# Two-armed torso with five-finger hands

## Who needs it and why
- Robotics laboratories that study two-handed work at a table: cutting, opening, passing and holding household objects.
- They need a fixed humanoid torso with two arms, five-finger hands and a camera that watches the table.

## Work it must do
- Carry 7 kg at each arm's tool flange, hand included.
- Hold 5 kg by a handle in one hand, and 0.5 kg between thumb and one fingertip.
- Bring either wrist to the centre line, 80 mm above a 750 mm table and at least 450 mm in front of the stand's upright.
- Turn shoulder and elbow at 90°/s, and the wrist at 150°/s.
- Move the elbow aside while the hand keeps its pose.
- Notice contact anywhere along the arm, not only at the hand.
- Hold its pose under full load when power fails.

## Limits
- Arm with hand: 20 kg at most. Whole torso: 100 kg at most.
- Floor area: 500 x 500 mm. It may be bolted down.
- Dry laboratory, up to 35 °C, IP20.

## What it connects to
- Tool face: ISO 9409-1-50-4-M6, free for other tools once the hand is off.
- Two existing control cabinets, one for each arm: 48 V at 15 A and 24 V at 3 A. Rating: 48 V, 1,500 W in all.
- Leads enter at the shoulder. None may hang along the arm.
- Camera: a 280 mm bar on a foot with two M5 threads, 72 mm apart.

## Making
- Ten a year.
- The maker is a small precision robot workshop. It has no heat treatment, and this volume doesn't justify permanent moulds or press tools.

---

## What the table asks of the shoulders

The wrist has to work 830 mm above the floor. I put the shoulders at 1,350 mm, so the arm drops 520 mm. With 790 mm from shoulder to wrist centre, √(790² − 520²) = 595 mm is left in plan.

| Choice | Option | Result |
|---|---|---|
| Arm bases | back to back, straight out | shoulder centres 737 mm apart; the wrist meets the centre line 399 mm ahead of the upright: too short |
| | **both turned 25° forward** | 679 mm apart and further forward; 552 mm |
| Arm axes | six | the hand's pose fixes the elbow |
| | **seven** | the elbow can swing aside |
| Sensing contact | motor current | gear friction, about 30% of the torque, hides a light touch |
| | force sensor at the wrist | blind to the forearm and elbow |
| | **torque sensor in every joint** | feels contact along the arm |
| Finger motors | in the forearm, with tendons | tendons cross the tool face, so the hand can't simply come off |
| | **in the hand** | only power and data cross it |

Two 15 mm shoulder plates form a wedge on a 160 mm square column, tied together by a cap below and a head plate above. The camera bracket stands on the head plate.

With both loaded arms stretched forward, the moment about the column is about 290 Nm. Torso and loads together give 100 kg x 9.81 x 0.225 m = 221 Nm about the front edge of the 450 mm foot. It would tip, so four floor anchors are required.

## Torque, axis by axis

The worst pose is a level, straight arm with 5.5 kg held 130 mm beyond the flange. At A2 the object gives 54 Nm, the hand 14 and the arm 50: 118 Nm. The link masses are estimates.

| Axes | Static need, Nm | Rated / peak, Nm | Motor x ratio x 0.7, Nm | Brake x ratio, Nm | Speed, °/s |
|---|---|---|---|---|---|
| A1, A2 | 118 | 130 / 176 | 1.4 x 160: 157 | 192 | 110 |
| A3, A4 | 55 | 80 / 100 | 0.74 x 160: 83 | 192 | 128 |
| A5 | 14 | 52 / 100 | 0.74 x 100: 52 | 120 | 204 |
| A6, A7 | 14 | 30 / 38 | 0.28 x 160: 31 | 48 | 184 |

Strain-wave gears give these ratios in one short stage round a hollow shaft. A1 to A5 share an 85 mm gear and an 80 x 96 x 8 cross-roller bearing. The wrist uses a 60 mm gear.

## A joint that is finished on the bench

Each joint is a cartridge of motor, gear, output bearing, torque sensor, brake, encoders and drive board; only A6 has its board in the forearm. It can be tested before it enters the arm and exchanged later.

The flexspline turns the hub of a four-spoked wheel, and the wheel's rim turns the output. Gauges read the spokes. The cross-roller bearing keeps the arm's bending off them.

The screw circles carry torque by friction. The tightest in a large joint has eight M6 on 30 mm: 176 / (8 x 0.015) = 1,467 N each. A class 12.9 M6 gives about 2,200 N at a friction of 0.15.

A drive board loses up to about 6 W inside a closed link, where still air and three screws carry little away. An aluminium cup behind it therefore takes the heat through 2.3 mm of gap filler and leads it to the motor's end shield, or for A6 to the forearm casting.

## Links that turn the corner

Neighbouring axes cross at right angles without offset, so each link is a hollow curve with two mouths square to each other. A cutter can't reach round that inside, but a sand core can. Four links in each arm are the same casting, so one pattern serves 80 castings a year.

The skin is 3.6 mm thick. Sixteen radial M3 screws hold each mouth of these four links: 176 / (0.056 x 16) = 196 N each. I estimate about 100 MPa in the link at peak torque, still to be tested. That is too much for A356 as cast, so the foundry delivers it in T6. Its fatigue life under repeated load has yet to be worked out. Each casting must pass a hardness test before it is milled, to a limit agreed with the foundry in the order.

## Fingers with their own motors

All ten fingers are one module, 24 mm wide at the phalanges, and the four beside the thumb stand at a 27 mm pitch. Two flat motors in the base drive a bevel differential: together they bend the finger, opposed they spread it. Both therefore share the heavy bending work. A third motor bends the middle joint, and crossed wires make the end joint follow 1:1.

- **Pinch:** 0.5 kg at a friction of 0.5 needs 4.9 N at each tip. Because the end joint is coupled, the third drive sees 50 + 25 = 75 mm of lever. Its 0.5 Nm holds 0.5 / 0.075 = 6.7 N with the finger straight.
- **Handle:** 5 kg over four fingers is 12.3 N each. At 55 mm that is 0.67 Nm, of 1.05 rated. On the middle phalanx the third drive sees at most 12.3 x 0.025 = 0.31 Nm, of 0.5.

## Materials and processes for ten a year

| Pieces | Material | Process | What it asks of the shape |
|---|---|---|---|
| Arm base, links, wrist ball | A356, T6 | sand-cast, then milled | one core each; machined mouths |
| Joint housings, rings, shields | 7075-T6 | turned | bearing seat and spigot in one chucking; motor housings from both ends |
| Torque sensors | 7075-T6 | turned, milled | windows with round corners |
| Motor shafts | 42CrMo4 | turned, milled | flats for brake and wave generator |
| Board carriers | 6061-T6 | turned, milled | a cup with posts |
| Finger structure | 7075-T6 | mostly milled; fingertip turned | seats reached from the sides |
| Caps, hand shells, seam rings | PA12 | printed from powder | no tooling; 1.8 to 2 mm walls on caps and shells |
| Shoulder plates, cap, head plate | 6061-T6 | milled | holes in the slanted sides of cap and head plate drilled in a jig |
| Palm frame | 6061-T6 | laser-cut, drilled | flat, 4 mm |
| Column | 6063-T6 | extrusion, sawn | tapped cores |
| Foot | S235 | laser-cut, drilled | 12 mm plate |

Motors, gears, bearings, brakes, encoders, belts, bevels, connectors and camera are bought.

## Leads through the middle

Power and data run from board to board through a 12 mm bore in every joint. The power lead is up to 4 mm thick and the data lead up to 2 mm, so they lie side by side and twist with the joint. Nothing hangs between shoulder and hand. Outside, the right arm's leads loop over the head and hang behind a post; the left arm's hang beside the column.

## Building and reaching it again

1. Build and test the cartridges and finger modules.
2. Anchor the foot and column; add cap, shoulder plates, head plate and arm bases.
3. Join cartridges and links from the shoulder outward, threading the leads. Close the seam rings and caps.
4. Glue the dowel into the adapter and bolt the adapter to the flange, then the palm frame with its four fingers to the adapter.
5. Fit the palm shell, the thumb in its own shell, the palm board and the back shell, and calibrate.

Three M4 screws, reached through an opening in the palm shell, release the hand once the back shell is off and the two leads are unplugged from the palm board. Four M6 then free the ISO face. The dowel only slips into the flange and comes off with the adapter; left in the flange, it would bar every tool without a 6 mm dowel hole.

## Check against the brief

| Target | Verdict |
|---|---|
| 7 kg at the flange | not shown yet: 118 of 130 Nm at A2 leaves 9%, on estimated masses; the arm's moment must be worked out from weighed parts before release |
| 5 kg by a handle | met by torque; grip to be tested |
| 0.5 kg pinch | to be tested: 6.7 N by drive rating against 4.9 N, at an assumed friction of 0.5 |
| Centre line, 450 mm out | met: 552 mm |
| 90 and 150°/s | met by drive rating: 110 and 184°/s at the slowest axes |
| Free elbow | met while the elbow is bent: seven axes |
| Contact along the arm | sensors in all joints; threshold to be tested |
| Pose without power | arms met: every brake exceeds its load; fingers missed: they have no brakes |
| 20 kg and 100 kg | about 17.5 and 89 kg; to be weighed |
| Floor 500 x 500 mm | met: 450 x 450 mm, anchored |
| ISO tool face | met: four M6 on 50 mm and a 31.5 mm pilot; the dowel comes off with the hand adapter |
| 48 V, 1,500 W | missed by the camera's draw: the controllers limit each arm to 685 W, so both take 1,370 W; their supplies could give 2 x 48 x 15 = 1,440 W, and the hands take up to 130 W, which makes 1,500 W without the camera. The arms' limit must drop by its draw, and its 12 V needs a source, as the cabinets list only 48 and 24 V |
| 24 V at 3 A | 2.7 A expected, to be tested; the controllers limit the finger motors so that each hand draws no more, with finger brakes too |
| No leads along the arm | met; twisting life to be tested |
| 35 °C | hottest switch estimated below 125 °C; to be tested |
| IP20 | to be tested with a 12.5 mm ball and the jointed test finger at the hands' openings |
| Camera | mount met: two M5 screws, 72 mm apart; view of the table open: from 1,542 mm up and tilted 25°, the axis meets it 792 / tan 25° = 1,698 mm ahead, far beyond the wrists. The tilt must be made steeper, to suit the camera's field angle |
| Ten a year | met: no permanent tooling |

I accept these weak spots:
- One arm's motors add up to 1,960 W against a limit of 685 W, so they can't all give full power together.
- The knuckle gauge reads bending, not spreading.
- The castings depend on their heat treatment, and only the hardness test shows a bad one.

I don't accept these, and no torso may be released until they are put right:
- The fingers have no brakes and may let go when power fails. Each finger motor must get a spring-applied brake, and finger base and first phalanx must be redesigned for it, since neither has room. The brake's torque and size have to be worked out, and the power that it leaves for the motor. The model doesn't have these brakes yet.
- The camera takes the torso past 1,500 W, has no 12 V source and looks too far ahead. The arms' limit, the camera's supply and its tilt must be changed as the table above says.

design.py (build123d, millimetres) builds the pieces and their assembly, and ends with product, the parts list, where each made piece names the folder of its shop programs. Part 1 of 4:

FILE: design.py
"""Two-arm torso: two seven-axis lightweight arms with torque-sensing joints, two five-finger hands, a column and a depth camera."""
import functools
import math
from collections import defaultdict
from dataclasses import dataclass, replace
from typing import NamedTuple

from build123d import *


# ---------------------------------------------------------------- fits and screws
SLIP, PRESS, GLUE, LEAD_IN = 0.04, 0.02, 0.06, 0.5  # the first three on the diameter
SPIGOT_SLIP, BEARING_PRESS, SMALL_PRESS, FLATS = 0.12, 0.012, 0.006, 0.9  # large spigots; a k5 seat; a thin bearing's outer ring; across two flats, in diameters
PITCH = {1.6: 0.35, 2: 0.4, 2.5: 0.45, 3: 0.5, 4: 0.7, 5: 0.8, 6: 1, 8: 1.25, 10: 1.5, 12: 1, 20: 1.5}  # the last two are the connectors' fine threads
CLEAR = {1.6: 1.8, 2: 2.2, 2.5: 2.7, 3: 3.2, 4: 4.3, 5: 5.5, 6: 6.6, 8: 9, 10: 11}
CAP_HEAD = {1.6: 3, 2: 3.8, 2.5: 4.5, 3: 5.5, 4: 7, 5: 8.5, 6: 10, 8: 13, 10: 16}  # ISO 4762
SUNK_HEAD = 2.24  # ISO 10642, in diameters
CLAMP_GAP, SQUEEZE, BOND = 0.15, 0.2, 0.02  # left between two rings so that their screws bear on the bearing; rubber's oversize; the glue round a miniature bearing
# Cap screws are of class 12.9 and countersunk screws of 10.9; all that go into metal get medium threadlocker, and glued seats get retaining compound.

# ---------------------------------------------------------------- pose
SIDES = {"right": 1, "left": -1}
ARM_POSE = {"right": (-32, -41, 119, -65, -14, -53, -149), "left": (7, 55, -109, 80, -128, -34, -22)}
FINGER_POSE = {  # flexion, spread, middle and end flexion
    "right": {"thumb": (41.4, -19, 16), "index": (36.9, -9, 44), "middle": (51.4, -11, 50), "ring": (55.8, -12, 60), "little": (47, -13, 68)},
    "left": {"thumb": (30, -5, 33), "index": (21, 2, 26), "middle": (21, 1, 28), "ring": (25, -0.5, 28), "little": (22, -1.5, 28)}}

# ---------------------------------------------------------------- stand
FOOT_SIDE, FOOT_THICK, ANCHOR_PITCH = 450, 12, 390
COLUMN_SIDE, COLUMN_TOP = 160, 1180
SLOT_GRID, SLOT_MOUTH, SLOT_LIP, SLOT_WIDE, SLOT_DEEP = 40, 8, 4.5, 20, 12  # slot 8 of the 40 grid
CORE_OFFSET, CORE_D = 60, 8.5
SHOULDER_HEIGHT, BASE_X, BASE_Y, BASE_YAW = 1350, 58, -12, 25
PLATE_THICK, PLATE_FRONT, PLATE_REAR, PLATE_UP, PLATE_DOWN = 15, 103, 105, 86, 200
NOTCH_FRONT, NOTCH_REAR, RELIEF_REAR, RELIEF_DEEP = 84, 62, 88, 11
GUSSET_THICK, GUSSET_FRONT, GUSSET_REAR, GUSSET_SCREWS = 20, -82, 78, (-20, 18, 56)
POST_D, POST_WALL, POST_X, POST_Y, POST_FROM, POST_TO = 28, 2, -122, 60, 815, 1495
CLAMP_Z, CLAMP_THICK, CLAMP_WIDE, CLAMP_SLIT, CLAMP_FOOT = 1090, 25, 40, 2, 9
CAMERA_Y, CAMERA_BLOCK, CAMERA_FLOOR = -70, (90, 60, 48), 18
CAMERA_FOOT, CAMERA_BAR, CAMERA_RISE, CAMERA_TILT = (96, 76, 16), (280, 205, 66, 36), 58, 25

# ---------------------------------------------------------------- arm
BASE_LENGTH, LINK_LENGTH, FOREARM_LENGTH, FLANGE_REACH = 110.5, 200, 190, 78
ARM_RANGE = (170, 120, 170, 120, 170, 120, 170)
ARM_SPEED = (110, 110, 128, 128, 204, 184, 184)
ARM_TORQUE = (176, 176, 100, 100, 100, 38, 38)
ARM_RATED = (130, 130, 80, 80, 52, 30, 30)
PAYLOAD, HAND_KG = 7, 1.5
ARM_RATIO = (160, 160, 160, 160, 100, 160, 160)
LINK_R, LINK_WALL, SEAM_GAP = 60, 3.6, 0.5
RING_WIDE, RING_SEAT_R, RING_THICK, RING_SPRING = 18, 59, 1.2, 0.3
SEAT_DEPTH, COLLAR_DEPTH, COLLAR_BORE = 12, 16, 109
RADIAL_AT, RADIAL_ANGLES = 4.6, range(30, 331, 20)  # the gap in the circle clocks the link
BASE_R, BASE_FLANGE, BASE_BLEND, BASE_BOLT_R, BASE_BOLT_ANGLES = 86, 10, 22, 75, (84, 150, 210, 276)
BOX_X, BOX_Y, BOX_HIGH = (28, 85), (-56, 78), 64
POWER_AT, DATA_AT, EARTH_AT = (50, 36), (-12, 26), (-40, 44)  # y, z on the connector face
PLATE_EARTH_AT = (58, -80)  # on the shoulder plate
POWER_PLUG, DATA_PLUG = (38, 102), (17, 48)  # across, and high over that face
# Sections fan out from the roll seam to the pitch seam: y, z at the throat; y, z at the back; half width
LINK_ROWS = [(-60, -6, 60, -6, 60), (-60, 14, 60, 14, 60), (-60, 38, 61, 38, 60), (-54, 63, 66, 64, 57), (-37, 88, 74, 93, 53), (-10, 108, 84, 122, 50), (7, 121, 97, 151, 50),
             (13, 129, 109, 181, 52), (14, 134, 107, 214, 55), (13, 138, 87, 243, 58), (9, 140, 52, 257, 60), (2, 140, 20, 260, 60), (-6, 140, -6, 260, 60)]
FOREARM_ROWS = [(-60, -6, 60, -6, 60), (-60, 14, 60, 14, 60), (-58, 37, 61, 38, 59), (-46, 62, 64, 65, 55), (-20, 87, 70, 95, 48), (12, 106, 79, 124, 43), (34, 119, 93, 153, 43),
                (45, 127, 105, 182, 46), (49, 132, 101, 210, 49), (48, 136, 85, 231, 52), (43, 137, 60, 242, 53), (35, 137, 35, 244, 54)]
CAP_POINT, CAP_TILT, CAP_SCREWS = (66, 190), 27, (43, -22)
COVER_POINT, COVER_TILT, COVER_SCREWS, COVER_WALL = (77, 190), 17, (34, -16), 2
BALL_R, BALL_SEAM, BALL_OPENING = 66, 41, 46
BALL_FLOOR, BALL_PASSAGE, WRIST_COLLAR, WRIST_FACE_R = 29.5, 36, 19, 58
NOSE_R, NOSE_SEAM, NOSE_FLOOR = 41, 58, 37
SPIDER_Z, SPIDER_PAD = 34, 58  # the arms that carry the A6 board in the forearm
FLANGE_D, FLANGE_CIRCLE, FLANGE_PILOT, FLANGE_SKIRT = 63, 50, 31.5, 78  # ISO 9409-1-50-4-M6

# ---------------------------------------------------------------- joint cartridges
SHAFT_D, SHAFT_BORE, TUBE_D, TUBE_BORE = 20, 15, 14, 12
SHAFT_BEARING = (20, 27, 4)  # 6704
SHAFT_SEAL = (20, 26, 4)
SHIELD_SPIGOT, SHIELD_RIM, BOARD_THICK, BOARD_HOLE = 5, 1.2, 1.6, 14
ENCODER_LONG, ENCODER_BORE, CARRIER_LONG = 4.5, 29, 3.5
CARRIER_FLOOR, CARRIER_BORE, CARRIER_RIM, CARRIER_PLAY = 1.2, 18, 2.5, 0.4  # the last on the brake's diameter
RING_RELIEF, FOOT_GAP = 0.4, 0.5  # from the carrier to the link's encoder ring, and to the end shield
POWER_WINDOW, MOTOR_SLOT, MOTOR_PINS = (-46, 46, 3), (13, 4), 0.6  # behind the sockets' pins: from, to, corner; long, wide; the pins' row outside the socket's middle
LEAD_SLOT, LEAD_SLOT_ANGLES = 9, {"brake": 204, "encoder": 271}  # in the carrier's rim
FILLER_ARC, FOOT_ARC = (70, 230), (128, 82)  # gap filler behind bridge, converter and regulator; its bead on the end shield, open at the motor's lead
SOCKETS = {  # radius and angle on the drive boards; power and data come in below the x axis and go on above it
    "Joint": {"power": (24, 30), "data": (22, 8), "motor": (21, 120), "brake": (27, 200), "encoder": (26, 272), "gauges": (12.5, 275)},
    "Wrist": {"power": (19.5, 33), "data": (20, 8), "motor": (15.5, 120), "brake": (23, 200), "encoder": (22, 270), "gauges": (12, 275)}}


@dataclass(frozen=True)
class Cartridge:
    """One size of joint. The seam is z = 0, the output lies above it and the motor below."""
    family: str  # names the pieces that sizes share
    name: str
    spigot: float  # diameters: the fit in the link, the body behind it, the output
    body: float
    output: float
    output_top: float
    bearing: tuple  # cross-roller: bore, outside, width
    lip: float
    pilot: float
    flange: float
    body_screws: tuple  # thread, circle, count
    hub_bore: float
    clamp_thick: float
    clamp_screws: tuple
    gear_d: float
    cup_d: float
    boss_d: float
    spline: tuple  # z of the circular spline's faces
    spline_screws: tuple
    sensor_d: float
    sensor: tuple  # z of the torque sensor's faces
    windows: tuple  # inner radius, outer radius, spoke width, corner
    rim_screws: tuple
    hub_screws: tuple
    web: float
    wall: float
    stator: tuple  # outside, bore, length
    rotor_bore: float
    brake: tuple  # outside, length
    stack_screws: tuple
    board_d: float
    notches: tuple  # angles between which the board carrier's skirt is open: for the motor's lead and, in the wrist, for the forearm's three arms

    bearing_z = property(lambda s: -s.lip - s.bearing[2])
    split_z = property(lambda s: s.bearing_z - s.pilot)
    flange_z = property(lambda s: s.split_z - s.flange)
    web_z = property(lambda s: s.spline[0] - s.web)
    step_z = property(lambda s: s.web_z - s.wall + 1)
    stator_z = property(lambda s: s.web_z - 0.5 - s.stator[2])
    end_z = property(lambda s: s.stator_z - 0.3 - SHIELD_SPIGOT)
    shield_z = property(lambda s: s.end_z - SHIELD_RIM)
    brake_z = property(lambda s: s.shield_z - s.brake[1])
    encoder_z = property(lambda s: s.brake_z - ENCODER_LONG)
    board_z = property(lambda s: s.encoder_z - CARRIER_LONG)
    lead_r = property(lambda s: s.brake[0] / 2 + 1.8)
    floor_z = property(lambda s: s.encoder_z - CARRIER_FLOOR)
    foot_z = property(lambda s: s.shield_z - FOOT_GAP)
    skirt = property(lambda s: ((s.brake[0] + CARRIER_PLAY) / 2, s.board_d / 2 - 1))  # inner and outer radius
    post_d = property(lambda s: 2 * s.stack_screws[0] + 0.6)


SHOULDER = Cartridge("Joint", "Shoulder", spigot=112, body=108, output=112, output_top=12, bearing=(80, 96, 8), lip=7.5, pilot=2, flange=3.5, body_screws=(3, 102, 12),
                     hub_bore=64, clamp_thick=3, clamp_screws=(3, 74, 12), gear_d=85, cup_d=62, boss_d=40, spline=(-29, -23), spline_screws=(4, 75, 8),
                     sensor_d=84, sensor=(2, 8), windows=(21, 33, 9, 3.5), rim_screws=(4, 75, 8), hub_screws=(6, 30, 8), web=8, wall=3,
                     stator=(85, 53, 19.5), rotor_bore=30, brake=(52, 8.5), stack_screws=(2.5, 46, 3), board_d=64, notches=((82, 128),))
ELBOW = replace(SHOULDER, name="Elbow", stator=(70, 43, 19.5))
WRIST = Cartridge("Wrist", "Wrist", spigot=76, body=76, output=60, output_top=8, bearing=(50, 61, 5), lip=2.5, pilot=1.5, flange=3, body_screws=(2, 70.5, 3),
                  hub_bore=36, clamp_thick=2, clamp_screws=(2.5, 43, 4), gear_d=60, cup_d=43, boss_d=29, spline=(-16.5, -12), spline_screws=(2, 54, 12),
                  sensor_d=47, sensor=(1, 5), windows=(14, 18.5, 5, 1.8), rim_screws=(2.5, 42, 8), hub_screws=(3, 22, 10), web=6, wall=2,
                  stator=(50, 31, 13), rotor_bore=22, brake=(40, 7), stack_screws=(2, 35, 3), board_d=54, notches=((48, 128), (168, 200), (272, 312)))
OUTPUT_CONE = 4  # between the hub and the rim of a large joint's output ring
WRIST_MOUNT, WRIST_OUTPUT_D = (2.5, 70.5, 6), 53.5
WRIST_OUTPUT_ANGLES = (22.5, 67.5, 135, 202.5, 247.5, 315)  # clear of the tool flange's threads and dowel

# ---------------------------------------------------------------- hand: z from the flange, y out of the back, x toward the right hand's thumb
FINGER_PITCH = 27
KNUCKLES = {"index": (1.5 * FINGER_PITCH, 120), "middle": (0.5 * FINGER_PITCH, 126), "ring": (-0.5 * FINGER_PITCH, 120), "little": (-1.5 * FINGER_PITCH, 103)}
THUMB_AT, THUMB_OUT, THUMB_FORWARD = (74, -66, 82), 38, 24
ADAPTER_D, ADAPTER_THICK, ADAPTER_POST = 62, 8, (26, 8, 12)
FRAME_THICK, THUMB_BLOCK, SHELL_WALL = 4, 7, 1.8
# Sections along the hand: z, x from, x to, y from, y to, fullness
PALM_ROWS = [(8.5, -34, 34, -31, 29, 2.3), (20, -51, 46, -33, 31, 3), (34, -61, 55, -33, 32, 4), (52, -63, 61, -32, 32, 4.4), (72, -63, 62, -31, 32, 4.4), (92, -62, 62, -29, 31, 4.6),
             (110, -60, 61, -25, 28, 4.6), (130, -57, 57, -17, 18, 4.6)]
THENAR_ROWS = [(-84, -20, 5, -16, 14, 2.5), (-72, -26, 16, -29, 26, 3.6), (-56, -34, 19, -31, 30, 4), (-40, -36, 19, -28, 30, 4), (-24, -28, 19, -23, 29, 4),
               (-7, -19, 18, -20, 28, 4)]
SHELL_SCREWS, FLANK_SCREWS = ((-34, 26), (-14, 43)), ((-56.5, 80), (56.5, 92))  # x, z: through the frame, and from shell to shell
PALM_BOARD, PALM_BOARD_AT, SPACER = (46, 26), (17, 35), 4
THERMAL_PAD, THERMAL_PAD_X = (19, 9), -6.5  # leads the converter's heat from the palm board into the frame
PALM_INLETS, PALM_OUTLETS = ((-5, 8.5), (5, 8.5)), [(x, -9) for x in (-17, -8.5, 0, 8.5, 17)]  # sockets on the palm board

# ---------------------------------------------------------------- finger: z along it, y out of its back, x the axis of flexion
PHALANX = (55, 25, 25)
FINGER_WIDE, FINGER_ROUND, MIDDLE_THICK, TIP_R = 24, 6, 21, 9.5
FINGER_MOTOR, FINGER_GEAR = (21.2, 10.4), (20, 13.4)
BASE_HALF, BASE_PALM, BASE_BACK, BASE_END = 9.3, -17, 20.5, -69
GEAR_AT, MOTORS_AT, THIRD_MOTOR_AT = {1: (9.6, -22.6), -1: (-5.2, -38.6)}, (8.5, -55.9), 30.5  # y, z; a gear is named by the side of its output
FORK_HALF, FORK_FLOOR, FORK_R, FORK_BEARING = 6.8, -11, 6, (6, 10, 2.5)  # MR106; the input bevel goes in through its seat
BELT_MODULE, PULLEY_WIDE, BELT_WIDE, BELT_THICK, PULLEY_X = 0.4, 2.4, 2, 0.4, 10.7
CORD_OVER, GROOVE_D, GROOVE_DEEP, BELT_INSET, FLANGE_THICK = 0.15, 0.6, 0.35, 0.1, 0.25
OUTPUT_PULLEY_WIDE, OUTPUT_BELT_WIDE, OUTPUT_X = 3.2, 3, BASE_HALF + 0.2  # the stage from the gears to the bevels
STUB, MOTOR_FACE = PULLEY_WIDE + 0.25, FINGER_MOTOR[1] + 0.05
MOTOR_TEETH, INPUT_TEETH, OUTPUT_TEETH, BEVEL_PULLEY_TEETH = 10, 21, 30, 33  # 2.1 x 100 x 1.1 = 231
FINGER_RATIO, BEVEL_TEETH, BEVEL_TOE, BEVEL_HEEL, BEVEL_BACK = 100, 18, 2.9, 4.5, 5.2
YOKE_HALF, YOKE_INSIDE, YOKE_OUTSIDE, YOKE_ROOF, YOKE_TOP, YOKE_PIN = 4, 5.3, 8, 7, 11, 2.5
YOKE_LOW, KEY_WIDE, KEY_DEEP, KEY_LONG, CROSS_STUB = 3.5, 4, 1.4, 3.4, 3
EAR_WEB, EAR_WEB_LONG = 1.2, 4  # the yoke's measuring web, under its roof
BELT_ROOM, WIRE_ROOM, LEAD_NOTCH, TIP_ROUND = 3, 2.5, 35, 8
HEEL_RELIEF = 1.8  # the phalanx cover passes the output belt when the finger is bent and spread
SPLIT_X, BARREL_X, STEP_Z, CHEEK_X, CHEEK_R = -3.9, (-7.9, 9.5), 46.5, 10, 8
WIRE_R, WIRE_D, WIRE_X, WIRE_LAND, WIRE_HUB, CRIMP_D = 4.6, 0.4, -8.8, 1, 6, 1.2
BRACKET_HALF, BRACKET_R, TONGUE, TIP_FROM, TIP_FLAT = 6.5, 6.8, (4, 15), 8.5, 7.5
BEAM_THICK, BEAM_FLAT, BEAM_AT, BEAM_ROUND = 1.2, 3.2, 7, 2.1  # the end bracket's measuring beam
PAD_THICK, ROLLER_R = 1, 2
BASE_BOARD, BASE_BOARD_INLET, FINGER_BOARD, SMALL_BOARD_THICK = (20, 44), (0, 18.5), (16, 21), 0.8
POT_LEADS = {1: -22.5, -1: -51}  # z where the potentiometers' leads reach the board
KNIFE_AT, KNIFE_TURN = (68, -43, 147), (0, -19, 0)
BLADE, HANDLE = (170, 40, 2), (128, 24, 16)

ON_FLOOR = (Align.CENTER, Align.CENTER, Align.MIN)
HANGING = (Align.CENTER, Align.CENTER, Align.MAX)
FLIP = Rot(180, 0, 0)


# ================================================================ features
class Holes(NamedTuple):
    """Holes of one kind. Each place lies on the work with its z pointing out."""
    at: list
    d: float
    depth: float
    tap: float = 0  # depth of the thread
    sink: float = 0  # diameter of the countersink
    spot: tuple = ()  # diameter and height of the counterbore above the place
    ream: bool = False


def tapped(at, d, depth):
    return Holes(at, d, depth + 2 * PITCH[d], tap=depth)


def sunk(at, d, depth, spot=0):
    return Holes(at, CLEAR[d], depth, sink=SUNK_HEAD * d, spot=(math.ceil(SUNK_HEAD * d * 10) / 10, spot) if spot else ())


def facing(point, way):
    return Location(Plane(point, z_dir=way))


def circle_of(screws, z, start=0, down=False):
    """Places on a bolt circle, looking up or down."""
    _, circle, count = screws
    return [Rot(0, 0, start + 360 * k / count) * Pos(circle / 2, 0, z) * Rot(180 * down, 0, 0) for k in range(count)]


def around(radius, z, angles):
    """Places on a barrel, looking outward."""
    return [Rot(0, 0, angle) * Pos(radius, 0, z) * Rot(0, 90, 0) for angle in angles]


def shifted(places, by):
    return [at * Pos(0, 0, by) for at in places]


def within(frame, places):
    return [frame * at for at in places]


def drill(*kinds):
    """Cuts the holes into the part that is being built."""
    for h in kinds:
        r, core = h.d / 2, (h.d - PITCH[h.d]) / 2 if h.tap else h.d / 2
        mouth = max(h.sink / 2, r)
        top = [(0, h.spot[1]), (h.spot[0] / 2, h.spot[1]), (h.spot[0] / 2, 0)] if h.spot else [(0, 0.3), (mouth, 0.3)]
        wall = [(mouth, 0), (r, r - mouth)] if h.sink else [(r, 0)]
        wall += [(r, -h.tap), (core, -h.tap)] if h.tap else []
        tool = Solid.revolve(Face(Wire.make_polygon([(x, 0, z) for x, z in (*top, *wall, (core, -h.depth), (0, -h.depth - 0.6 * core))])), 360, Axis.Z)
        with Locations(*h.at):
            add(tool, mode=Mode.SUBTRACT)


def chamfered(profile):
    """The corners of a profile; a third number breaks that corner."""
    out = []
    for before, here, after in zip([profile[-1], *profile], profile, [*profile[1:], profile[0]]):
        for near in (before, after) if len(here) > 2 else (None,):
            share = here[2] / math.dist(here[:2], near[:2]) if near else 0
            out.append(tuple(a + (b - a) * share for a, b in zip(here[:2], near or here)))
    return [p for p, q in zip(out, [*out[1:], out[0]]) if math.dist(p, q) > 1e-6]


def turn(profile, mode=Mode.ADD):
    """Revolves a profile of (radius, z) about z."""
    with BuildSketch(Plane.XZ) as half:
        Polygon(*chamfered(profile), align=None)
    revolve(half.sketch, Axis.Z, mode=mode)


def sleeve(bore, outside, z0, z1, edge=0):
    """The profile of a plain ring or disc."""
    return [(r, z, edge) if edge and r else (r, z) for r, z in ((bore / 2, z0), (outside / 2, z0), (outside / 2, z1), (bore / 2, z1))]


def turned(profile, *holes):
    with BuildPart() as part:
        turn(profile)
        drill(*holes)
    return part.part


def post(at, d, height, mode=Mode.ADD):
    """Cylinders that stand on the places, or hang from them if the height is negative."""
    with Locations(*at):
        Cylinder(d / 2, abs(height), align=ON_FLOOR if height > 0 else HANGING, mode=mode)


def block(x, y, z, mode=Mode.ADD):
    with Locations((min(x), min(y), min(z))):
        Box(*(abs(b - a) for a, b in (x, y, z)), align=Align.MIN, mode=mode)


def flats(d, z0, z1):
    """Two flats on a shaft of that diameter."""
    for side in (1, -1):
        block((side * (FLATS * d - SLIP) / 2, side * d), (-d, d), (z0, z1), Mode.SUBTRACT)


def flatted_bore(d, less=0):
    with BuildSketch() as bore:
        Circle((d - less) / 2)
        Rectangle(FLATS * d - less, d, mode=Mode.INTERSECT)
    return bore.sketch


def flatted(profile, d, *spans):
    with BuildPart() as part:
        turn(profile)
        for span in spans:
            flats(d, *span)
    return part.part


def hub(profile, d):
    """A wheel for a shaft with two flats."""
    with BuildPart() as part:
        turn(profile)
        extrude(flatted_bore(d), 100, both=True, mode=Mode.SUBTRACT)
    return part.part


def outline(*corners, mode=Mode.ADD):
    """A polygon in the sketch that is being built; a third number rounds that corner."""
    flat = [c[:2] for c in corners]
    clockwise = sum(a[0] * b[1] - a[1] * b[0] for a, b in zip(flat, [*flat[1:], flat[0]])) < 0
    face = Face(Wire.make_polygon(flat[::-1] if clockwise else flat))
    for x, y, radius in (c for c in corners if len(c) > 2):
        face = face.fillet_2d(radius, [face.vertices().sort_by_distance((x, y, 0))[0]])
    add(face, mode=mode)


def sector(inner, outer, start, end):
    """The part of a ring from one angle on to another."""
    with BuildSketch() as plan:
        with BuildLine():
            near = CenterArc((0, 0), inner, start, (end - start) % 360)
            far = CenterArc((0, 0), outer, start, (end - start) % 360)
            Line(near @ 0, far @ 0)
            Line(near @ 1, far @ 1)
        make_face()
    return plan.sketch


def smooth_loft(sections, weights=(1, 1, 1, 1)):
    """A solid through sections, each a closed chain of cubic arcs given by their four poles; the faces meet without a crease."""
    beyond = [[[p * 2 - q for p, q in zip(*arcs)] for arcs in zip(sections[end], sections[near])] for end, near in ((0, 1), (-1, -2))]
    rows = [beyond[0], *sections, beyond[1]]
    faces = [Face(Wire([Edge.make_bezier(*arc, weights=list(weights)) for arc in sections[end]])) for end in (0, -1)]
    for k in range(len(sections) - 1):
        for arcs in zip(*rows[k:k + 4]):
            faces.append(Face.make_bezier_surface([[b, b + (c - a) / 6, c - (d - b) / 6, c] for a, b, c, d in zip(*arcs)], [[w] * 4 for w in weights]))
    return Solid(Shell(faces))


def inset(line, wall):
    """A line of points moved to its right by the wall."""
    out = []
    for k, (y, z) in enumerate(line):
        (y0, z0), (y1, z1) = line[max(k - 1, 0)], line[min(k + 1, len(line) - 1)]
        step = wall / math.hypot(y1 - y0, z1 - z0)
        out.append(Vector(0, y + (z1 - z0) * step, z - (y1 - y0) * step))
    return out


def fan_loft(rows, wall=0):
    """The body of a curved link through elliptical sections, or with a wall the room in it."""
    sections = []
    for throat, back, row in zip(inset([r[:2] for r in rows], wall), inset([r[2:4] for r in rows], -wall), rows):
        wide = Vector(2 * (row[4] - wall), 0, 0)
        sections.append([[throat, throat + wide, back + wide, back], [back, back - wide, throat - wide, throat]])
    return smooth_loft(sections, (3, 1, 1, 3))


def shell_loft(rows, wall=0):
    """The body of a hand shell along z, or with a wall the room in it."""
    sections = []
    for k, (z, *edges, fullness) in enumerate(rows):
        a, b = rows[max(k - 1, 0)], rows[min(k + 1, len(rows) - 1)]
        x0, x1, y0, y1 = (e + wall * math.hypot(1, (b[i + 1] - a[i + 1]) / (b[0] - a[0])) * (-1) ** i for i, e in enumerate(edges))
        middle, across, up, pull = Vector((x0 + x1) / 2, (y0 + y1) / 2, z), Vector((x1 - x0) / 2, 0), Vector(0, (y1 - y0) / 2), (8 * 2 ** (-1 / fullness) - 4) / 3
        spokes = [across, up, -across, -up, across]
        sections.append([[middle + p, middle + p + q * pull, middle + q + p * pull, middle + q] for p, q in zip(spokes, spokes[1:])])
    return smooth_loft(sections)


# ================================================================ joint cartridges
SHIELD_ANGLES, STACK_START, LEAD_ANGLE, LEAD_HOLE = (60, 180, 300), 60, 120, 3.5


def bearing_housing_profile(s):
    seat, fit, end = s.bearing[1] / 2, (s.spigot - SPIGOT_SLIP) / 2, s.split_z + CLAMP_GAP
    rear = [(fit, -SEAT_DEPTH, 0.3), (s.body / 2, -SEAT_DEPTH), (s.body / 2, end, LEAD_IN)] if s.body < s.spigot else [(fit, end, 0.3)]
    return [(seat - 2, -SEAM_GAP), (fit, -SEAM_GAP, 0.3), *rear, (seat, end, 0.3), (seat, -s.lip), (seat - 2, -s.lip)]


def bearing_housing_holes(s):
    mount = Holes(circle_of(WRIST_MOUNT, -3.2, 30), CLEAR[2.5], 7, spot=(4.7, 3)) if s is WRIST else tapped(around(s.spigot / 2, -RADIAL_AT, RADIAL_ANGLES), 3, 6.5)
    return [mount, tapped(circle_of(s.body_screws, s.split_z + CLAMP_GAP, down=True), s.body_screws[0], 6)]


def motor_housing_profile(s):
    """The web holds the front bearing and, in the large joints, the seal; in the wrist the bearing's own seals keep the grease in."""
    seat, gear, stator, bearing, seal = s.bearing[1] / 2, s.gear_d / 2, s.stator[0] / 2, SHAFT_BEARING[1] / 2, SHAFT_SEAL[1] / 2
    lip_z, rim = s.web_z + SHAFT_BEARING[2], s.body / 2 - 0.1
    step = [(gear + s.wall, s.step_z, LEAD_IN), (stator + s.wall, s.step_z)] if stator < gear else []
    clamp = [(gear, s.bearing_z - 1, 0.3), (seat - 2, s.bearing_z - 1), (seat - 2, s.bearing_z), (seat - SLIP / 2, s.bearing_z, 0.3), (seat - SLIP / 2, s.split_z)]
    return [*([(gear, s.split_z, 0.2)] if s is WRIST else clamp), (rim, s.split_z), (rim, s.flange_z, 0.3), (gear + s.wall, s.flange_z), *step,
            (stator + s.wall, s.end_z, 0.3), (stator, s.end_z, 0.3), (stator, s.web_z - 0.5), (stator - 2, s.web_z - 0.5), (stator - 2, s.web_z), (bearing, s.web_z, 0.3), (bearing, lip_z),
            (seal, lip_z), (seal, s.spline[0], 0.3), (gear, s.spline[0])]


def wrist_centring_ring_profile(s=WRIST):
    """Clamps the cross-roller's outer ring and centres the two housings."""
    seat, gear = (s.bearing[1] - SLIP) / 2, (s.gear_d - SLIP) / 2
    return [(seat - 2, s.bearing_z), (seat, s.bearing_z, 0.2), (seat, s.split_z), (gear, s.split_z), (gear, s.split_z - 0.9, 0.2), (seat - 2, s.split_z - 0.9)]


def make_wrist_centring_ring():
    return turned(wrist_centring_ring_profile())


def shield_screws(s, radius):
    return around(radius, s.end_z + 3, SHIELD_ANGLES)


def motor_housing_holes(s):
    body = sunk(circle_of(s.body_screws, s.flange_z, down=True), 2, s.flange + 0.5) if s is WRIST else Holes(circle_of(s.body_screws, s.split_z), CLEAR[3], s.flange + 0.5)
    holes = [body, sunk(shield_screws(s, s.stator[0] / 2 + s.wall), 2, s.wall + 0.5),
             tapped(circle_of(s.spline_screws, s.spline[0], 30), s.spline_screws[0], 4.3 if s is WRIST else 5.1)]
    return holes + [Holes(circle_of(WRIST_MOUNT, s.split_z, 30), CLEAR[2.5], s.flange + 0.5)] * (s is WRIST)


def output_ring_profile(s):
    rim, seat, bore, sensor = (s.output - SPIGOT_SLIP) / 2, s.bearing[0] / 2, s.hub_bore / 2, s.sensor_d / 2
    root = (seat + 2, SEAM_GAP) if s is WRIST else (seat + 2, SEAM_GAP, OUTPUT_CONE)
    return [(rim, s.output_top, 0.3), (rim, SEAM_GAP, 0.3), root, (seat + 2, -s.lip), (seat - SLIP / 4, -s.lip), (seat - SLIP / 4, s.bearing_z + CLAMP_GAP, LEAD_IN),
            (bore, s.bearing_z + CLAMP_GAP, 0.3), (bore, s.sensor[0]), (sensor, s.sensor[0]), (sensor, s.output_top, 0.3)]


def clamp_screws(s, z):
    """They lie between the sensor's screws, which enter the same hub from its other face."""
    return circle_of(s.clamp_screws, z, 180 / math.lcm(s.clamp_screws[2], s.rim_screws[2]), down=True)


def wrist_output_screws(z):
    return [Rot(0, 0, angle) * Pos(WRIST_OUTPUT_D / 2, 0, z) for angle in WRIST_OUTPUT_ANGLES]


def output_ring_holes(s):
    link = tapped(wrist_output_screws(s.output_top), 3, 5.4) if s is WRIST else tapped(around(s.output / 2, RADIAL_AT, RADIAL_ANGLES), 3, 6.5)
    return [link, tapped(circle_of(s.rim_screws, s.sensor[0]), s.rim_screws[0], 5 if s is WRIST else 7.2),
            tapped(clamp_screws(s, s.bearing_z + CLAMP_GAP), s.clamp_screws[0], 5 if s is WRIST else 6)]


def clamp_ring_profile(s):
    return sleeve(s.hub_bore, s.bearing[0] + 4, s.bearing_z - s.clamp_thick, s.bearing_z, 0.3)


def clamp_ring_holes(s):
    return [sunk(clamp_screws(s, s.bearing_z - s.clamp_thick), s.clamp_screws[0], s.clamp_thick + 0.5)]


def torque_sensor_profile(s):
    return sleeve(TUBE_D, s.sensor_d - SPIGOT_SLIP, *s.sensor, 0.3)


def torque_sensor_holes(s):
    return [Holes(circle_of(screws, s.sensor[1]), CLEAR[screws[0]], s.sensor[1] - s.sensor[0] + 0.5) for screws in (s.rim_screws, s.hub_screws)]


def torque_sensor(s):
    """A spoked wheel: the flexspline turns its hub, its rim turns the output, and gauges read the spokes."""
    inner, outer, spoke, corner = s.windows
    with BuildPart() as part:
        turn(torque_sensor_profile(s))
        with BuildSketch(Plane.XY.offset(s.sensor[0])) as windows:
            Circle(outer)
            Circle(inner, mode=Mode.SUBTRACT)
            Rectangle(s.sensor_d, spoke, mode=Mode.SUBTRACT)
            Rectangle(spoke, s.sensor_d, mode=Mode.SUBTRACT)
            fillet(windows.vertices(), corner)
        extrude(amount=s.sensor[1] - s.sensor[0], mode=Mode.SUBTRACT)
        drill(*torque_sensor_holes(s))
    return part.part


def motor_shaft_profile(s):
    seat, drum, front, rear, shoulder = (SHAFT_D + BEARING_PRESS) / 2, (s.rotor_bore - GLUE) / 2, s.spline[1], s.brake_z - 2.5, s.end_z + SHAFT_BEARING[2]
    land = SHAFT_D / 2 + 1
    steps = [(land, s.web_z), (land, s.web_z - 1), (drum, s.web_z - 1, 0.3), (drum, shoulder + 2, 0.3), (land, shoulder + 2), (land, shoulder)] if drum > land else [(drum, s.web_z, 0.3), (drum, shoulder, 0.3)]
    return [(SHAFT_BORE / 2, front, 0.3), (seat, front, LEAD_IN), (seat, s.web_z), *steps, (seat, shoulder), (seat, rear, LEAD_IN), (SHAFT_BORE / 2, rear, 0.3)]


def shaft_flats(s):
    """From each end to its shoulder: the wave generator's seat, and the brake's."""
    return (s.spline[1], s.spline[0] + 0.5), (s.brake_z - 2.5, s.shield_z - 1.1)


def motor_shaft(s):
    return flatted(motor_shaft_profile(s), SHAFT_D, *shaft_flats(s))


def centre_tube_profile(s):
    return sleeve(TUBE_BORE, TUBE_D - GLUE, s.encoder_z, s.sensor[1], 0.3)


def end_shield_profile(s):
    fit, rim, seat, top = (s.stator[0] - SLIP) / 2, s.stator[0] / 2 + s.wall, SHAFT_BEARING[1] / 2, s.end_z + SHIELD_SPIGOT
    return [(seat, top, 0.3), (fit, top, LEAD_IN), (fit, s.end_z), (rim, s.end_z), (rim, s.shield_z, 0.3), (seat - 1, s.shield_z), (seat - 1, s.end_z - CLAMP_GAP), (seat, s.end_z - CLAMP_GAP)]


def end_shield_holes(s):
    thick = SHIELD_SPIGOT + SHIELD_RIM
    return [tapped(shield_screws(s, s.stator[0] / 2), 2, 7 - s.wall), tapped(stack_screws(s, s.shield_z), s.stack_screws[0], thick + 1),
            Holes([lead_hole(s)], LEAD_HOLE, thick + 0.5)]


def lead_hole(s):
    return Rot(0, 0, LEAD_ANGLE) * Pos(s.lead_r, 0, s.shield_z) * FLIP


def stack_screws(s, z):
    """Three long screws hold board, carrier, encoder head and brake to the end shield."""
    return circle_of(s.stack_screws, z, STACK_START, down=True)


def stack_holes(s, z, depth):
    return Holes(stack_screws(s, z), CLEAR[s.stack_screws[0]], depth)


def carrier_profile(s):
    (inner, outer), bore, lip = s.skirt, CARRIER_BORE / 2, s.encoder_z - RING_RELIEF
    return [(bore, s.board_z), (outer, s.board_z), (outer, s.foot_z, 0.3), (inner, s.foot_z, LEAD_IN), (inner, s.encoder_z), (ENCODER_BORE / 2, s.encoder_z), (ENCODER_BORE / 2, lip), (bore, lip)]


def carrier_openings(s):
    """They keep the metal away from the sockets' pins and the brake's diode, and pass the leads of brake and encoder head."""
    (start, end, corner), (motor_r, motor_angle) = POWER_WINDOW, SOCKETS[s.family]["motor"]
    with BuildSketch() as plan:
        add(sector(CARRIER_BORE / 2 - 2 * corner, s.skirt[1] - CARRIER_RIM, start, end))
        fillet(plan.vertices().sort_by(Axis.X)[-2:], corner)
        with PolarLocations(motor_r + MOTOR_PINS, 1, motor_angle):
            SlotOverall(*MOTOR_SLOT, rotation=90)
        for lead, angle in LEAD_SLOT_ANGLES.items():
            with PolarLocations(SOCKETS[s.family][lead][0] + LEAD_SLOT / 2, 1, angle):
                SlotCenterToCenter(LEAD_SLOT, LEAD_SLOT)
    return plan.sketch


def carrier_notches(s):
    with BuildSketch() as plan:
        for angles in s.notches:
            add(sector(s.skirt[0] - 3, s.skirt[1] + 3, *angles))
    return plan.sketch


def board_carrier(s):
    """A cup over encoder head and brake: its floor takes the board's heat, and its skirt leads it to the end shield."""
    with BuildPart() as part:
        turn(carrier_profile(s))
        post([Pos(0, 0, s.floor_z)], s.board_d, -CARRIER_LONG, Mode.SUBTRACT)
        post(stack_screws(s, s.encoder_z), s.post_d, CARRIER_LONG)
        extrude(Pos(0, 0, s.board_z) * carrier_openings(s), s.shield_z - s.board_z, mode=Mode.SUBTRACT)
        extrude(Pos(0, 0, s.encoder_z) * carrier_notches(s), s.shield_z - s.encoder_z, mode=Mode.SUBTRACT)
        drill(stack_holes(s, s.board_z, CARRIER_LONG))
    return part.part


def drive_board(s):
    """Its sockets face away from the motor."""
    with BuildPart() as part:
        with BuildSketch():
            Circle(s.board_d / 2)
            Circle(BOARD_HOLE / 2, mode=Mode.SUBTRACT)
            with PolarLocations(s.stack_screws[1] / 2, s.stack_screws[2], STACK_START):
                Circle(CLEAR[s.stack_screws[0]] / 2, mode=Mode.SUBTRACT)
        extrude(amount=BOARD_THICK)
    return part.part


def make_joint_bearing_housing():
    return turned(bearing_housing_profile(SHOULDER), *bearing_housing_holes(SHOULDER))


def make_joint_output_ring():
    return turned(output_ring_profile(SHOULDER), *output_ring_holes(SHOULDER))


def make_joint_clamp_ring():
    return turned(clamp_ring_profile(SHOULDER), *clamp_ring_holes(SHOULDER))


def make_joint_torque_sensor():
    return torque_sensor(SHOULDER)


def make_joint_motor_shaft():
    return motor_shaft(SHOULDER)


def make_joint_centre_tube():
    return turned(centre_tube_profile(SHOULDER))


def make_joint_board_carrier():
    return board_carrier(SHOULDER)


def make_joint_drive_board():
    return drive_board(SHOULDER)


def make_wrist_bearing_housing():
    return turned(bearing_housing_profile(WRIST), *bearing_housing_holes(WRIST))


def make_wrist_output_ring():
    return turned(output_ring_profile(WRIST), *output_ring_holes(WRIST))


def make_wrist_clamp_ring():
    return turned(clamp_ring_profile(WRIST), *clamp_ring_holes(WRIST))


def make_wrist_torque_sensor():
    return torque_sensor(WRIST)


def make_wrist_motor_shaft():
    return motor_shaft(WRIST)


def make_wrist_centre_tube():
    return turned(centre_tube_profile(WRIST))


def make_wrist_board_carrier():
    return board_carrier(WRIST)


def make_wrist_drive_board():
    return drive_board(WRIST)


def make_shoulder_motor_housing():
    return turned(motor_housing_profile(SHOULDER), *motor_housing_holes(SHOULDER))


def make_shoulder_end_shield():
    return turned(end_shield_profile(SHOULDER), *end_shield_holes(SHOULDER))


def make_elbow_motor_housing():
    return turned(motor_housing_profile(ELBOW), *motor_housing_holes(ELBOW))


def make_elbow_end_shield():
    return turned(end_shield_profile(ELBOW), *end_shield_holes(ELBOW))


def make_wrist_motor_housing():
    return turned(motor_housing_profile(WRIST), *motor_housing_holes(WRIST))


def make_wrist_end_shield():
    return turned(end_shield_profile(WRIST), *end_shield_holes(WRIST))


# ---------------------------------------------------------------- bought parts of the cartridges
def bearing_ring(size, outer, tight=0):
    """The balls or rollers are drawn as a rib on the inner ring."""
    bore, outside, wide = size
    middle = (bore + outside) / 2
    roll, back, gap = 0.12 * (outside - bore), (outside + tight if outer else bore) / 2, 0.012 if outer else -0.012
    race = [(middle / 2 + gap + out, z) for out, z in ((0, 0), (0, wide / 2 - roll), (roll, wide / 2), (0, wide / 2 + roll), (0, wide))]
    return turned([*race, (back, wide), (back, 0)])


def shaft_seal():
    bore, outside, wide = SHAFT_SEAL
    lip, rim, heel = (bore - 3 * SQUEEZE) / 2, (outside + SQUEEZE) / 2, outside / 2 - 1
    return turned([(lip, 2), (heel, 0.5), (heel, 0), (rim, 0), (rim, wide), (lip, wide)])


def stator(s):
    """Wound to order with short end turns, and potted."""
    return turned(sleeve(s.stator[1], s.stator[0] - GLUE, s.stator_z, s.stator_z + s.stator[2]))


def rotor(s):
    return turned(sleeve(s.rotor_bore, s.stator[1] - 1, s.stator_z + 1, s.stator_z + s.stator[2] - 1))


def circular_spline(s):
    """Only the holes that are used are drawn."""
    return turned(sleeve(s.cup_d + 0.2, s.gear_d - SLIP, *s.spline), Holes(circle_of(s.spline_screws, s.spline[1], 30), CLEAR[s.spline_screws[0]], s.spline[1] - s.spline[0]))


def flexspline_holes(s):
    return Holes(circle_of(s.hub_screws, s.sensor[0]), s.hub_screws[0], 7)


def flexspline(s):
    """Cup, spacer and tapped clamp plate are drawn as one."""
    cup, boss, bore, mouth = s.cup_d / 2, s.boss_d / 2, TUBE_D / 2 + 0.5, s.spline[0] + 0.5
    floor = s.spline[1] + 1.8 if s is WRIST else s.sensor[0] - 2
    under = min(floor - 1, s.sensor[0] - 7)
    return turned([(cup, mouth), (cup, floor), (boss, floor), (boss, s.sensor[0]), (bore, s.sensor[0]), (bore, under), (boss, under), (boss, floor - 0.6), (cup - 0.6, floor - 0.6), (cup - 0.6, mouth)],
                  flexspline_holes(s))


def wave_generator(s):
    return hub(sleeve(0, s.cup_d - 1.3, s.spline[0] + 0.5, s.spline[1]), SHAFT_D + SLIP)


def brake(s):
    """Coil, springs and plates, with the room for the disc between them."""
    bore, rim, disc, top = SHAFT_D / 2 + 2, s.brake[0] / 2, s.stack_screws[1] / 2 - 1.8, s.shield_z
    return turned([(bore, top), (rim, top), (rim, s.brake_z), (bore, s.brake_z), (bore, top - 2.7), (disc, top - 2.7), (disc, top - 1), (bore, top - 1)], stack_holes(s, s.brake_z, s.brake[1]))


def brake_disc(s):
    boss, disc, top = SHAFT_D / 2 + 1.7, s.stack_screws[1] / 2 - 2.1, s.shield_z
    return hub([(0, top - 1.1), (disc, top - 1.1), (disc, top - 2.6), (boss, top - 2.6), (boss, top - 6.5), (0, top - 6.5)], SHAFT_D + SLIP)


def encoder_head(s):
    """Reads the motor's ring and, behind it, the link's."""
    return turned(sleeve(ENCODER_BORE, s.stack_screws[1] + 5, s.encoder_z, s.brake_z), stack_holes(s, s.encoder_z, ENCODER_LONG))


def gap_filler(s):
    """Dispensed on the carrier's floor; it flows round the parts on the board's back, insulates them, and cures soft. Their hollows are left off."""
    with BuildPart() as part:
        with BuildSketch(Plane.XY.offset(s.board_z)):
            add(sector(CARRIER_BORE / 2 + 0.5, s.skirt[1] - 0.5, *FILLER_ARC))
            add(carrier_openings(s), mode=Mode.SUBTRACT)
            with PolarLocations(s.stack_screws[1] / 2, s.stack_screws[2], STACK_START):
                Circle(s.post_d / 2, mode=Mode.SUBTRACT)
        extrude(amount=s.floor_z - s.board_z)
    return part.part


def foot_filler(s):
    """A bead under the carrier's skirt; it takes up the scatter in the lengths of brake and encoder head, which the screws clamp."""
    with BuildPart() as part:
        extrude(Pos(0, 0, s.foot_z) * sector(*s.skirt, *FOOT_ARC), FOOT_GAP)
    return part.part


def dowel(d, length, tight=PRESS):
    return turned(sleeve(0, d + tight, 0, length, 0.1 * d))


def chip(x, y, z):
    with BuildPart() as part:
        Box(x, y, z, align=ON_FLOOR)
    return part.part


def screw(standard, d, length):
    """ISO 4762 cap screws, ISO 10642 countersunk screws, ISO 4026 set screws and pan-head screws for plastics."""
    r = d / 2
    head = {"ISO4762": [(r, 0), (CAP_HEAD.get(d, 0) / 2, 0), (CAP_HEAD.get(d, 0) / 2, d)], "ISO10642": [(r, r - SUNK_HEAD * r), (SUNK_HEAD * r, 0)],
            "ISO4026": [(r, 0)], "TAPPING": [(r, 0), (0.95 * d, 0), (0.95 * d, 0.75 * d)]}[standard]
    top = head[-1][1]
    with BuildPart() as part:
        turn([(0, -length), (r, -length), *head, (0, top)])
        with BuildSketch(Plane.XY.offset(top)):
            RegularPolygon(d * (0.26 if standard == "ISO4026" else 0.42), 6)
        extrude(amount=-0.4 * d, mode=Mode.SUBTRACT)
    return part.part


# ================================================================ arm castings and covers
# A mouth takes a cartridge: z points out of it, and x to the gap in its circle of screws
ROLL_MOUTH = Location(Plane((0, 0, 0), x_dir=(0, 1, 0), z_dir=(0, 0, -1)))
PITCH_MOUTH = Location(Plane((0, 0, LINK_LENGTH), x_dir=(0, 0, -1), z_dir=(0, -1, 0)))
WRIST_MOUTH = Location(Plane((0, BALL_SEAM, FOREARM_LENGTH), x_dir=(0, 0, -1), z_dir=(0, -1, 0)))
BASE_MOUTH = Pos(0, 0, BASE_LENGTH)
BALL_MOUTH = Location(Plane((0, BALL_SEAM, 0), x_dir=(0, 0, -1), z_dir=(0, 1, 0)))
NOSE_MOUTH = Pos(0, 0, NOSE_SEAM) * Rot(0, 0, -90)
BALL_PLANE = Plane((0, -BALL_OPENING, 0), x_dir=(1, 0, 0), z_dir=(0, -1, 0))
LUG_D, LUG_DEEP = 9, 9


def cap_plane(point, tilt):
    return Plane((0, *point), x_dir=(-1, 0, 0), z_dir=(0, math.cos(math.radians(tilt)), math.sin(math.radians(tilt))))


def lug_places(plane, screws):
    """Two lugs inside an opening; x points to the wall."""
    return [Location(plane) * Pos(side * screws[0], screws[1], 0) * Rot(0, 0, 90 - 90 * side) for side in (1, -1)]


CAP_PLANE, COVER_PLANE = cap_plane(CAP_POINT, CAP_TILT), cap_plane(COVER_POINT, COVER_TILT)
CAP_LUGS, COVER_LUGS, BALL_LUGS = lug_places(CAP_PLANE, CAP_SCREWS), lug_places(COVER_PLANE, COVER_SCREWS), lug_places(BALL_PLANE, (38, 0))


@functools.cache
def link_skin(wall=0):
    return fan_loft(LINK_ROWS, wall)


@functools.cache
def forearm_skin(wall=0):
    return fan_loft(FOREARM_ROWS, wall)


def leave_lugs(lugs, z0, z1, d=LUG_D):
    """Takes the lugs out of the room that is being built."""
    with BuildSketch(*[Plane(at * Pos(10, 0, z0)) for at in lugs]) as plan:
        SlotCenterToCenter(20, d)
    extrude(plan.sketch, z1 - z0, mode=Mode.SUBTRACT)

def leave_collar(mouth, bore, depth, reach):
    """Takes a collar out of the room that is being built."""
    post([mouth * Pos(0, 0, 10)], 2 * reach, -depth - 10, Mode.SUBTRACT)
    post([mouth * Pos(0, 0, 10)], bore, -depth - 11)


def machine_mouth(mouth):
    """Face, seat and the recess for the seam ring."""
    post([mouth * Pos(0, 0, -SEAM_GAP)], 2 * LINK_R + 10, 12, Mode.SUBTRACT)
    seat = SHOULDER.spigot / 2
    for profile in (sleeve(2 * RING_SEAT_R, 2 * RING_SEAT_R + 12, -RING_WIDE / 2 - 0.3, 0), [(0, 0), (seat + 2 * LEAD_IN, 0), (seat, -2 * LEAD_IN), (seat, -SEAT_DEPTH), (0, -SEAT_DEPTH)]):
        add(mouth * turned(profile), mode=Mode.SUBTRACT)


def mouth_holes(mouth):
    return sunk(within(mouth, around(RING_SEAT_R - 0.1, -RADIAL_AT, RADIAL_ANGLES)), 3, 3.5)


def link_room(stock=0):
    with BuildPart() as room:
        add(link_skin(LINK_WALL))
        leave_collar(ROLL_MOUTH, COLLAR_BORE - 2 * stock, COLLAR_DEPTH, LINK_R)
        leave_collar(PITCH_MOUTH, COLLAR_BORE - 2 * stock, COLLAR_DEPTH, LINK_R + 4)
        leave_lugs(CAP_LUGS, -LUG_DEEP, 2)
    return room.part


def link_holes():
    return [mouth_holes(ROLL_MOUTH), mouth_holes(PITCH_MOUTH), tapped(CAP_LUGS, 3, LUG_DEEP + 1)]


def make_curved_link():
    """Links one to four are the same casting."""
    with BuildPart() as part:
        add(link_skin())
        split(bisect_by=CAP_PLANE, keep=Keep.BOTTOM)
        add(link_room(), mode=Mode.SUBTRACT)
        machine_mouth(ROLL_MOUTH)
        machine_mouth(PITCH_MOUTH)
        drill(*link_holes())
    return part.part


def cover(skin, inside, plane, lugs):
    """The part of a skin beyond the plane, with a screw boss over each lug."""
    with BuildPart() as room:
        add(inside)
        leave_lugs(lugs, -2, 45)
    with BuildPart() as part:
        add(skin)
        split(bisect_by=plane, keep=Keep.TOP)
        add(room.part, mode=Mode.SUBTRACT)
        drill(Holes(shifted(lugs, 2), 3.4, 3, spot=(6.2, 40)))
    return part.part


def make_joint_cap():
    return cover(link_skin(), link_skin(COVER_WALL), CAP_PLANE, CAP_LUGS)


SPIDER = Pos(0, 0, SPIDER_Z) * Rot(0, 0, 90) * FLIP
SPIDER_SCREWS = within(SPIDER, circle_of(WRIST.stack_screws, 0, STACK_START))
SPIDER_SEAM = SPIDER * FLIP * Pos(0, 0, -WRIST.encoder_z)  # the three arms bear the board carrier where a cartridge has its encoder head
GEAR_ROOM = WRIST.gear_d + 2 * WRIST.wall + 1


def forearm_room(stock=0):
    with BuildPart() as room:
        add(forearm_skin(LINK_WALL))
        leave_collar(ROLL_MOUTH, COLLAR_BORE - 2 * stock, COLLAR_DEPTH, LINK_R)
        leave_collar(WRIST_MOUTH, GEAR_ROOM - 2 * stock, WRIST_COLLAR, WRIST_FACE_R - 2)
        leave_lugs(COVER_LUGS, -LUG_DEEP, 2)
        with BuildSketch(*[Plane(at * Pos(25, 0, 2)) for at in SPIDER_SCREWS]):
            SlotCenterToCenter(50, 6)
        extrude(amount=-7, mode=Mode.SUBTRACT)
    return room.part


def wrist_seat(mouth):
    seat = WRIST.spigot / 2
    add(mouth * turned([(0, 0), (seat + 2 * LEAD_IN, 0), (seat, -2 * LEAD_IN), (seat, WRIST.flange_z), (0, WRIST.flange_z)]), mode=Mode.SUBTRACT)


def wrist_seat_holes(mouth):
    return tapped(within(mouth, circle_of(WRIST_MOUNT, WRIST.flange_z, 30)), 2.5, 8)


def forearm_holes():
    return [mouth_holes(ROLL_MOUTH), wrist_seat_holes(WRIST_MOUTH), tapped(COVER_LUGS, 3, LUG_DEEP + 1), tapped(SPIDER_SCREWS, 2, 6)]


def make_forearm_link():
    with BuildPart() as part:
        add(forearm_skin())
        split(bisect_by=COVER_PLANE, keep=Keep.BOTTOM)
        add(forearm_room(), mode=Mode.SUBTRACT)
        machine_mouth(ROLL_MOUTH)
        post([WRIST_MOUTH * Pos(0, 0, -SEAM_GAP)], 2 * WRIST_FACE_R, 12, Mode.SUBTRACT)
        wrist_seat(WRIST_MOUTH)
        post([SPIDER], SPIDER_PAD, 3, Mode.SUBTRACT)
        drill(*forearm_holes())
    return part.part


def make_forearm_cover():
    return cover(forearm_skin(), forearm_skin(COVER_WALL), COVER_PLANE, COVER_LUGS)


def ball(radius):
    return Solid.make_sphere(radius, Plane((0, 0, 0), x_dir=(0, 0, -1), z_dir=(0, 1, 0)))


def ball_room(stock=0):
    with BuildPart() as room:
        add(ball(BALL_R - LINK_WALL))
        block((-BALL_R, BALL_R), (-BALL_R, BALL_FLOOR), (-BALL_R, NOSE_FLOOR), Mode.INTERSECT)
        post([NOSE_MOUTH * Pos(0, 0, WRIST.step_z - 1 + stock)], GEAR_ROOM - 2 * stock, 40)
        post([BALL_MOUTH * Pos(0, 0, 10)], BALL_PASSAGE, -25)
        leave_lugs(BALL_LUGS, -LUG_DEEP, 2)
    return room.part


BALL_SCREWS = within(BALL_MOUTH * FLIP, wrist_output_screws(BALL_SEAM - BALL_FLOOR))


def ball_holes():
    return [wrist_seat_holes(NOSE_MOUTH), sunk(BALL_SCREWS, 3, 4), tapped(BALL_LUGS, 3, LUG_DEEP + 1)]


def make_wrist_ball():
    with BuildPart() as part:
        add(ball(BALL_R))
        Cylinder(NOSE_R, NOSE_SEAM, align=ON_FLOOR)
        block((-BALL_R - 1, BALL_R + 1), (-BALL_OPENING, BALL_SEAM - SEAM_GAP), (-BALL_R - 1, NOSE_SEAM - SEAM_GAP), Mode.INTERSECT)
        add(ball_room(), mode=Mode.SUBTRACT)
        wrist_seat(NOSE_MOUTH)
        post([BALL_MOUTH], WRIST.output, -WRIST.output_top, Mode.SUBTRACT)
        drill(*ball_holes())
    return part.part


def make_wrist_cover():
    return cover(ball(BALL_R), ball(BALL_R - COVER_WALL), BALL_PLANE, BALL_LUGS)


BASE_BOLTS = [Rot(0, 0, angle) * Pos(BASE_BOLT_R, 0, BASE_FLANGE - 1) for angle in BASE_BOLT_ANGLES]
POWER_PORT, DATA_PORT, EARTH_PORT = (facing((BOX_X[1], *at), (1, 0, 0)) for at in (POWER_AT, DATA_AT, EARTH_AT))


def base_skin(stock=0):
    """Flange, barrel and connector box, drafted from the mounting face."""
    with BuildPart() as part:
        with BuildSketch(Plane.XZ):
            outline((0, -stock), (BASE_R + stock / 20, -stock), (BASE_R - 0.4, BASE_FLANGE - 2, 3), (LINK_R + 1.8, BASE_FLANGE + 6, BASE_BLEND), (LINK_R - stock / 50, BASE_LENGTH + stock), (0, BASE_LENGTH + stock))
        revolve(axis=Axis.Z)
        with BuildSketch(Plane.XY.offset(-stock)):
            with Locations((sum(BOX_X) / 2 + 2, sum(BOX_Y) / 2)):
                RectangleRounded(BOX_X[1] - BOX_X[0] + 3 + stock / 19, BOX_Y[1] - BOX_Y[0] + stock / 19, 9)
        extrude(amount=BOX_HIGH + stock, taper=1.5)
        fillet(part.edges().filter_by_position(Axis.Z, BOX_HIGH - 0.1, BOX_HIGH + 0.1).filter_by(lambda e: math.hypot((e @ 0.5).X, (e @ 0.5).Y) > LINK_R + 2.5), 3)
    return part.part


def base_room(stock=0):
    bore = COLLAR_BORE / 2 - stock
    with BuildPart() as room:
        turn([(0, -5), (LINK_R + 6, -5), (LINK_R + 5, BASE_FLANGE), (LINK_R - 2.3, BASE_FLANGE + 16), (LINK_R - LINK_WALL, BASE_LENGTH - COLLAR_DEPTH), (bore, BASE_LENGTH - COLLAR_DEPTH), (bore, BASE_LENGTH + 5), (0, BASE_LENGTH + 5)])
        with BuildSketch(Plane.XY.offset(-5)):
            with Locations((sum(BOX_X) / 2, sum(BOX_Y) / 2)):
                RectangleRounded(BOX_X[1] - BOX_X[0] - 9, BOX_Y[1] - BOX_Y[0] - 8, 6)
        extrude(amount=BOX_HIGH + 1, taper=1.5)
    return room.part


def base_holes():
    return [mouth_holes(BASE_MOUTH), Holes(BASE_BOLTS, CLEAR[8], BASE_FLANGE, spot=(15, 13)), tapped([POWER_PORT], 20, 12), tapped([DATA_PORT], 12, 10), tapped([EARTH_PORT], 4, 8)]


def make_arm_base():
    with BuildPart() as part:
        add(base_skin())
        split(bisect_by=Plane.YZ.offset(BOX_X[1]), keep=Keep.BOTTOM)
        add(base_room(), mode=Mode.SUBTRACT)
        machine_mouth(BASE_MOUTH)
        drill(*base_holes())
    return part.part


def make_seam_ring():
    """A split band over both circles of screws: it springs onto the fixed link and stays clear of the moving one."""
    grip, clear, outside, half = RING_SEAT_R - RING_SPRING, RING_SEAT_R + RING_SPRING, RING_SEAT_R + RING_THICK, RING_WIDE / 2
    with BuildPart() as part:
        turn([(grip, -half), (outside, -half), (outside, half), (clear, half), (clear, -SEAM_GAP), (grip, -SEAM_GAP)])
        block((0, 2 * LINK_R), (-0.4, 0.4), (-half, half), Mode.SUBTRACT)
    return part.part


FLANGE_FACE = FLANGE_REACH - NOSE_SEAM
FLANGE_BOLTS, FLANGE_DOWEL = (6, FLANGE_CIRCLE, 4), (6, FLANGE_CIRCLE, 1)
FLANGE_SCREWS = wrist_output_screws(WRIST.output_top + 5.5)


def tool_flange_profile():
    pilot, ring, bore = FLANGE_PILOT / 2, WRIST.output / 2, 14
    return [(ring, SEAM_GAP, LEAD_IN), (FLANGE_SKIRT / 2, SEAM_GAP, LEAD_IN), (FLANGE_SKIRT / 2, 9), (FLANGE_D / 2, 16), (FLANGE_D / 2, FLANGE_FACE, LEAD_IN), (pilot, FLANGE_FACE, LEAD_IN),
            (pilot, FLANGE_FACE - 6), (bore, FLANGE_FACE - 6, LEAD_IN), (bore, WRIST.output_top, LEAD_IN), (ring, WRIST.output_top)]


def tool_flange_holes():
    return [Holes(FLANGE_SCREWS, CLEAR[3], 6, spot=(5.8, 7)), tapped(circle_of(FLANGE_BOLTS, FLANGE_FACE), 6, 14), Holes(circle_of(FLANGE_DOWEL, FLANGE_FACE, 45), 6, 7, ream=True)]


def make_tool_flange():
    return turned(tool_flange_profile(), *tool_flange_holes())


def socket(thread, d, high):
    return turned([(thread / 2 - 2.5, -8), (thread / 2, -8), (thread / 2, 0), (d / 2, 0), (d / 2, high), (0, high), (0, -2), (thread / 2 - 2.5, -2)])


def plug(d, top, z0):
    """Coupling ring, shell and cable gland."""
    r, long = d / 2, top - z0
    return turned([(0, z0), (r, z0, 1), (r, z0 + 0.25 * long, 1), (0.88 * r, z0 + 0.25 * long), (0.88 * r, z0 + 0.5 * long), (0.6 * r, z0 + 0.65 * long), (0.6 * r, z0 + 0.82 * long), (0.42 * r, z0 + long), (0, z0 + long)])


# ================================================================ stand and head
def base_frame(side):
    """The arm's mounting face: z along A1, y to the rear."""
    return Pos(-side * BASE_X, BASE_Y, SHOULDER_HEIGHT) * Rot(0, 0, side * BASE_YAW) * Rot(0, -side * 90, 0)


CORES = [(x * CORE_OFFSET, y * CORE_OFFSET) for x in (-1, 0, 1) for y in (-1, 0, 1) if x or y]
FOOT_SCREWS = [facing((x, y, 0), (0, 0, -1)) for x, y in CORES]
CAP_CORES = [(-CORE_OFFSET, CORE_OFFSET), (CORE_OFFSET, CORE_OFFSET), (0, -CORE_OFFSET), (0, CORE_OFFSET)]
HEAD_TOP = SHOULDER_HEIGHT + PLATE_UP
GUSSET_LEVELS = (COLUMN_TOP, HEAD_TOP - GUSSET_THICK)
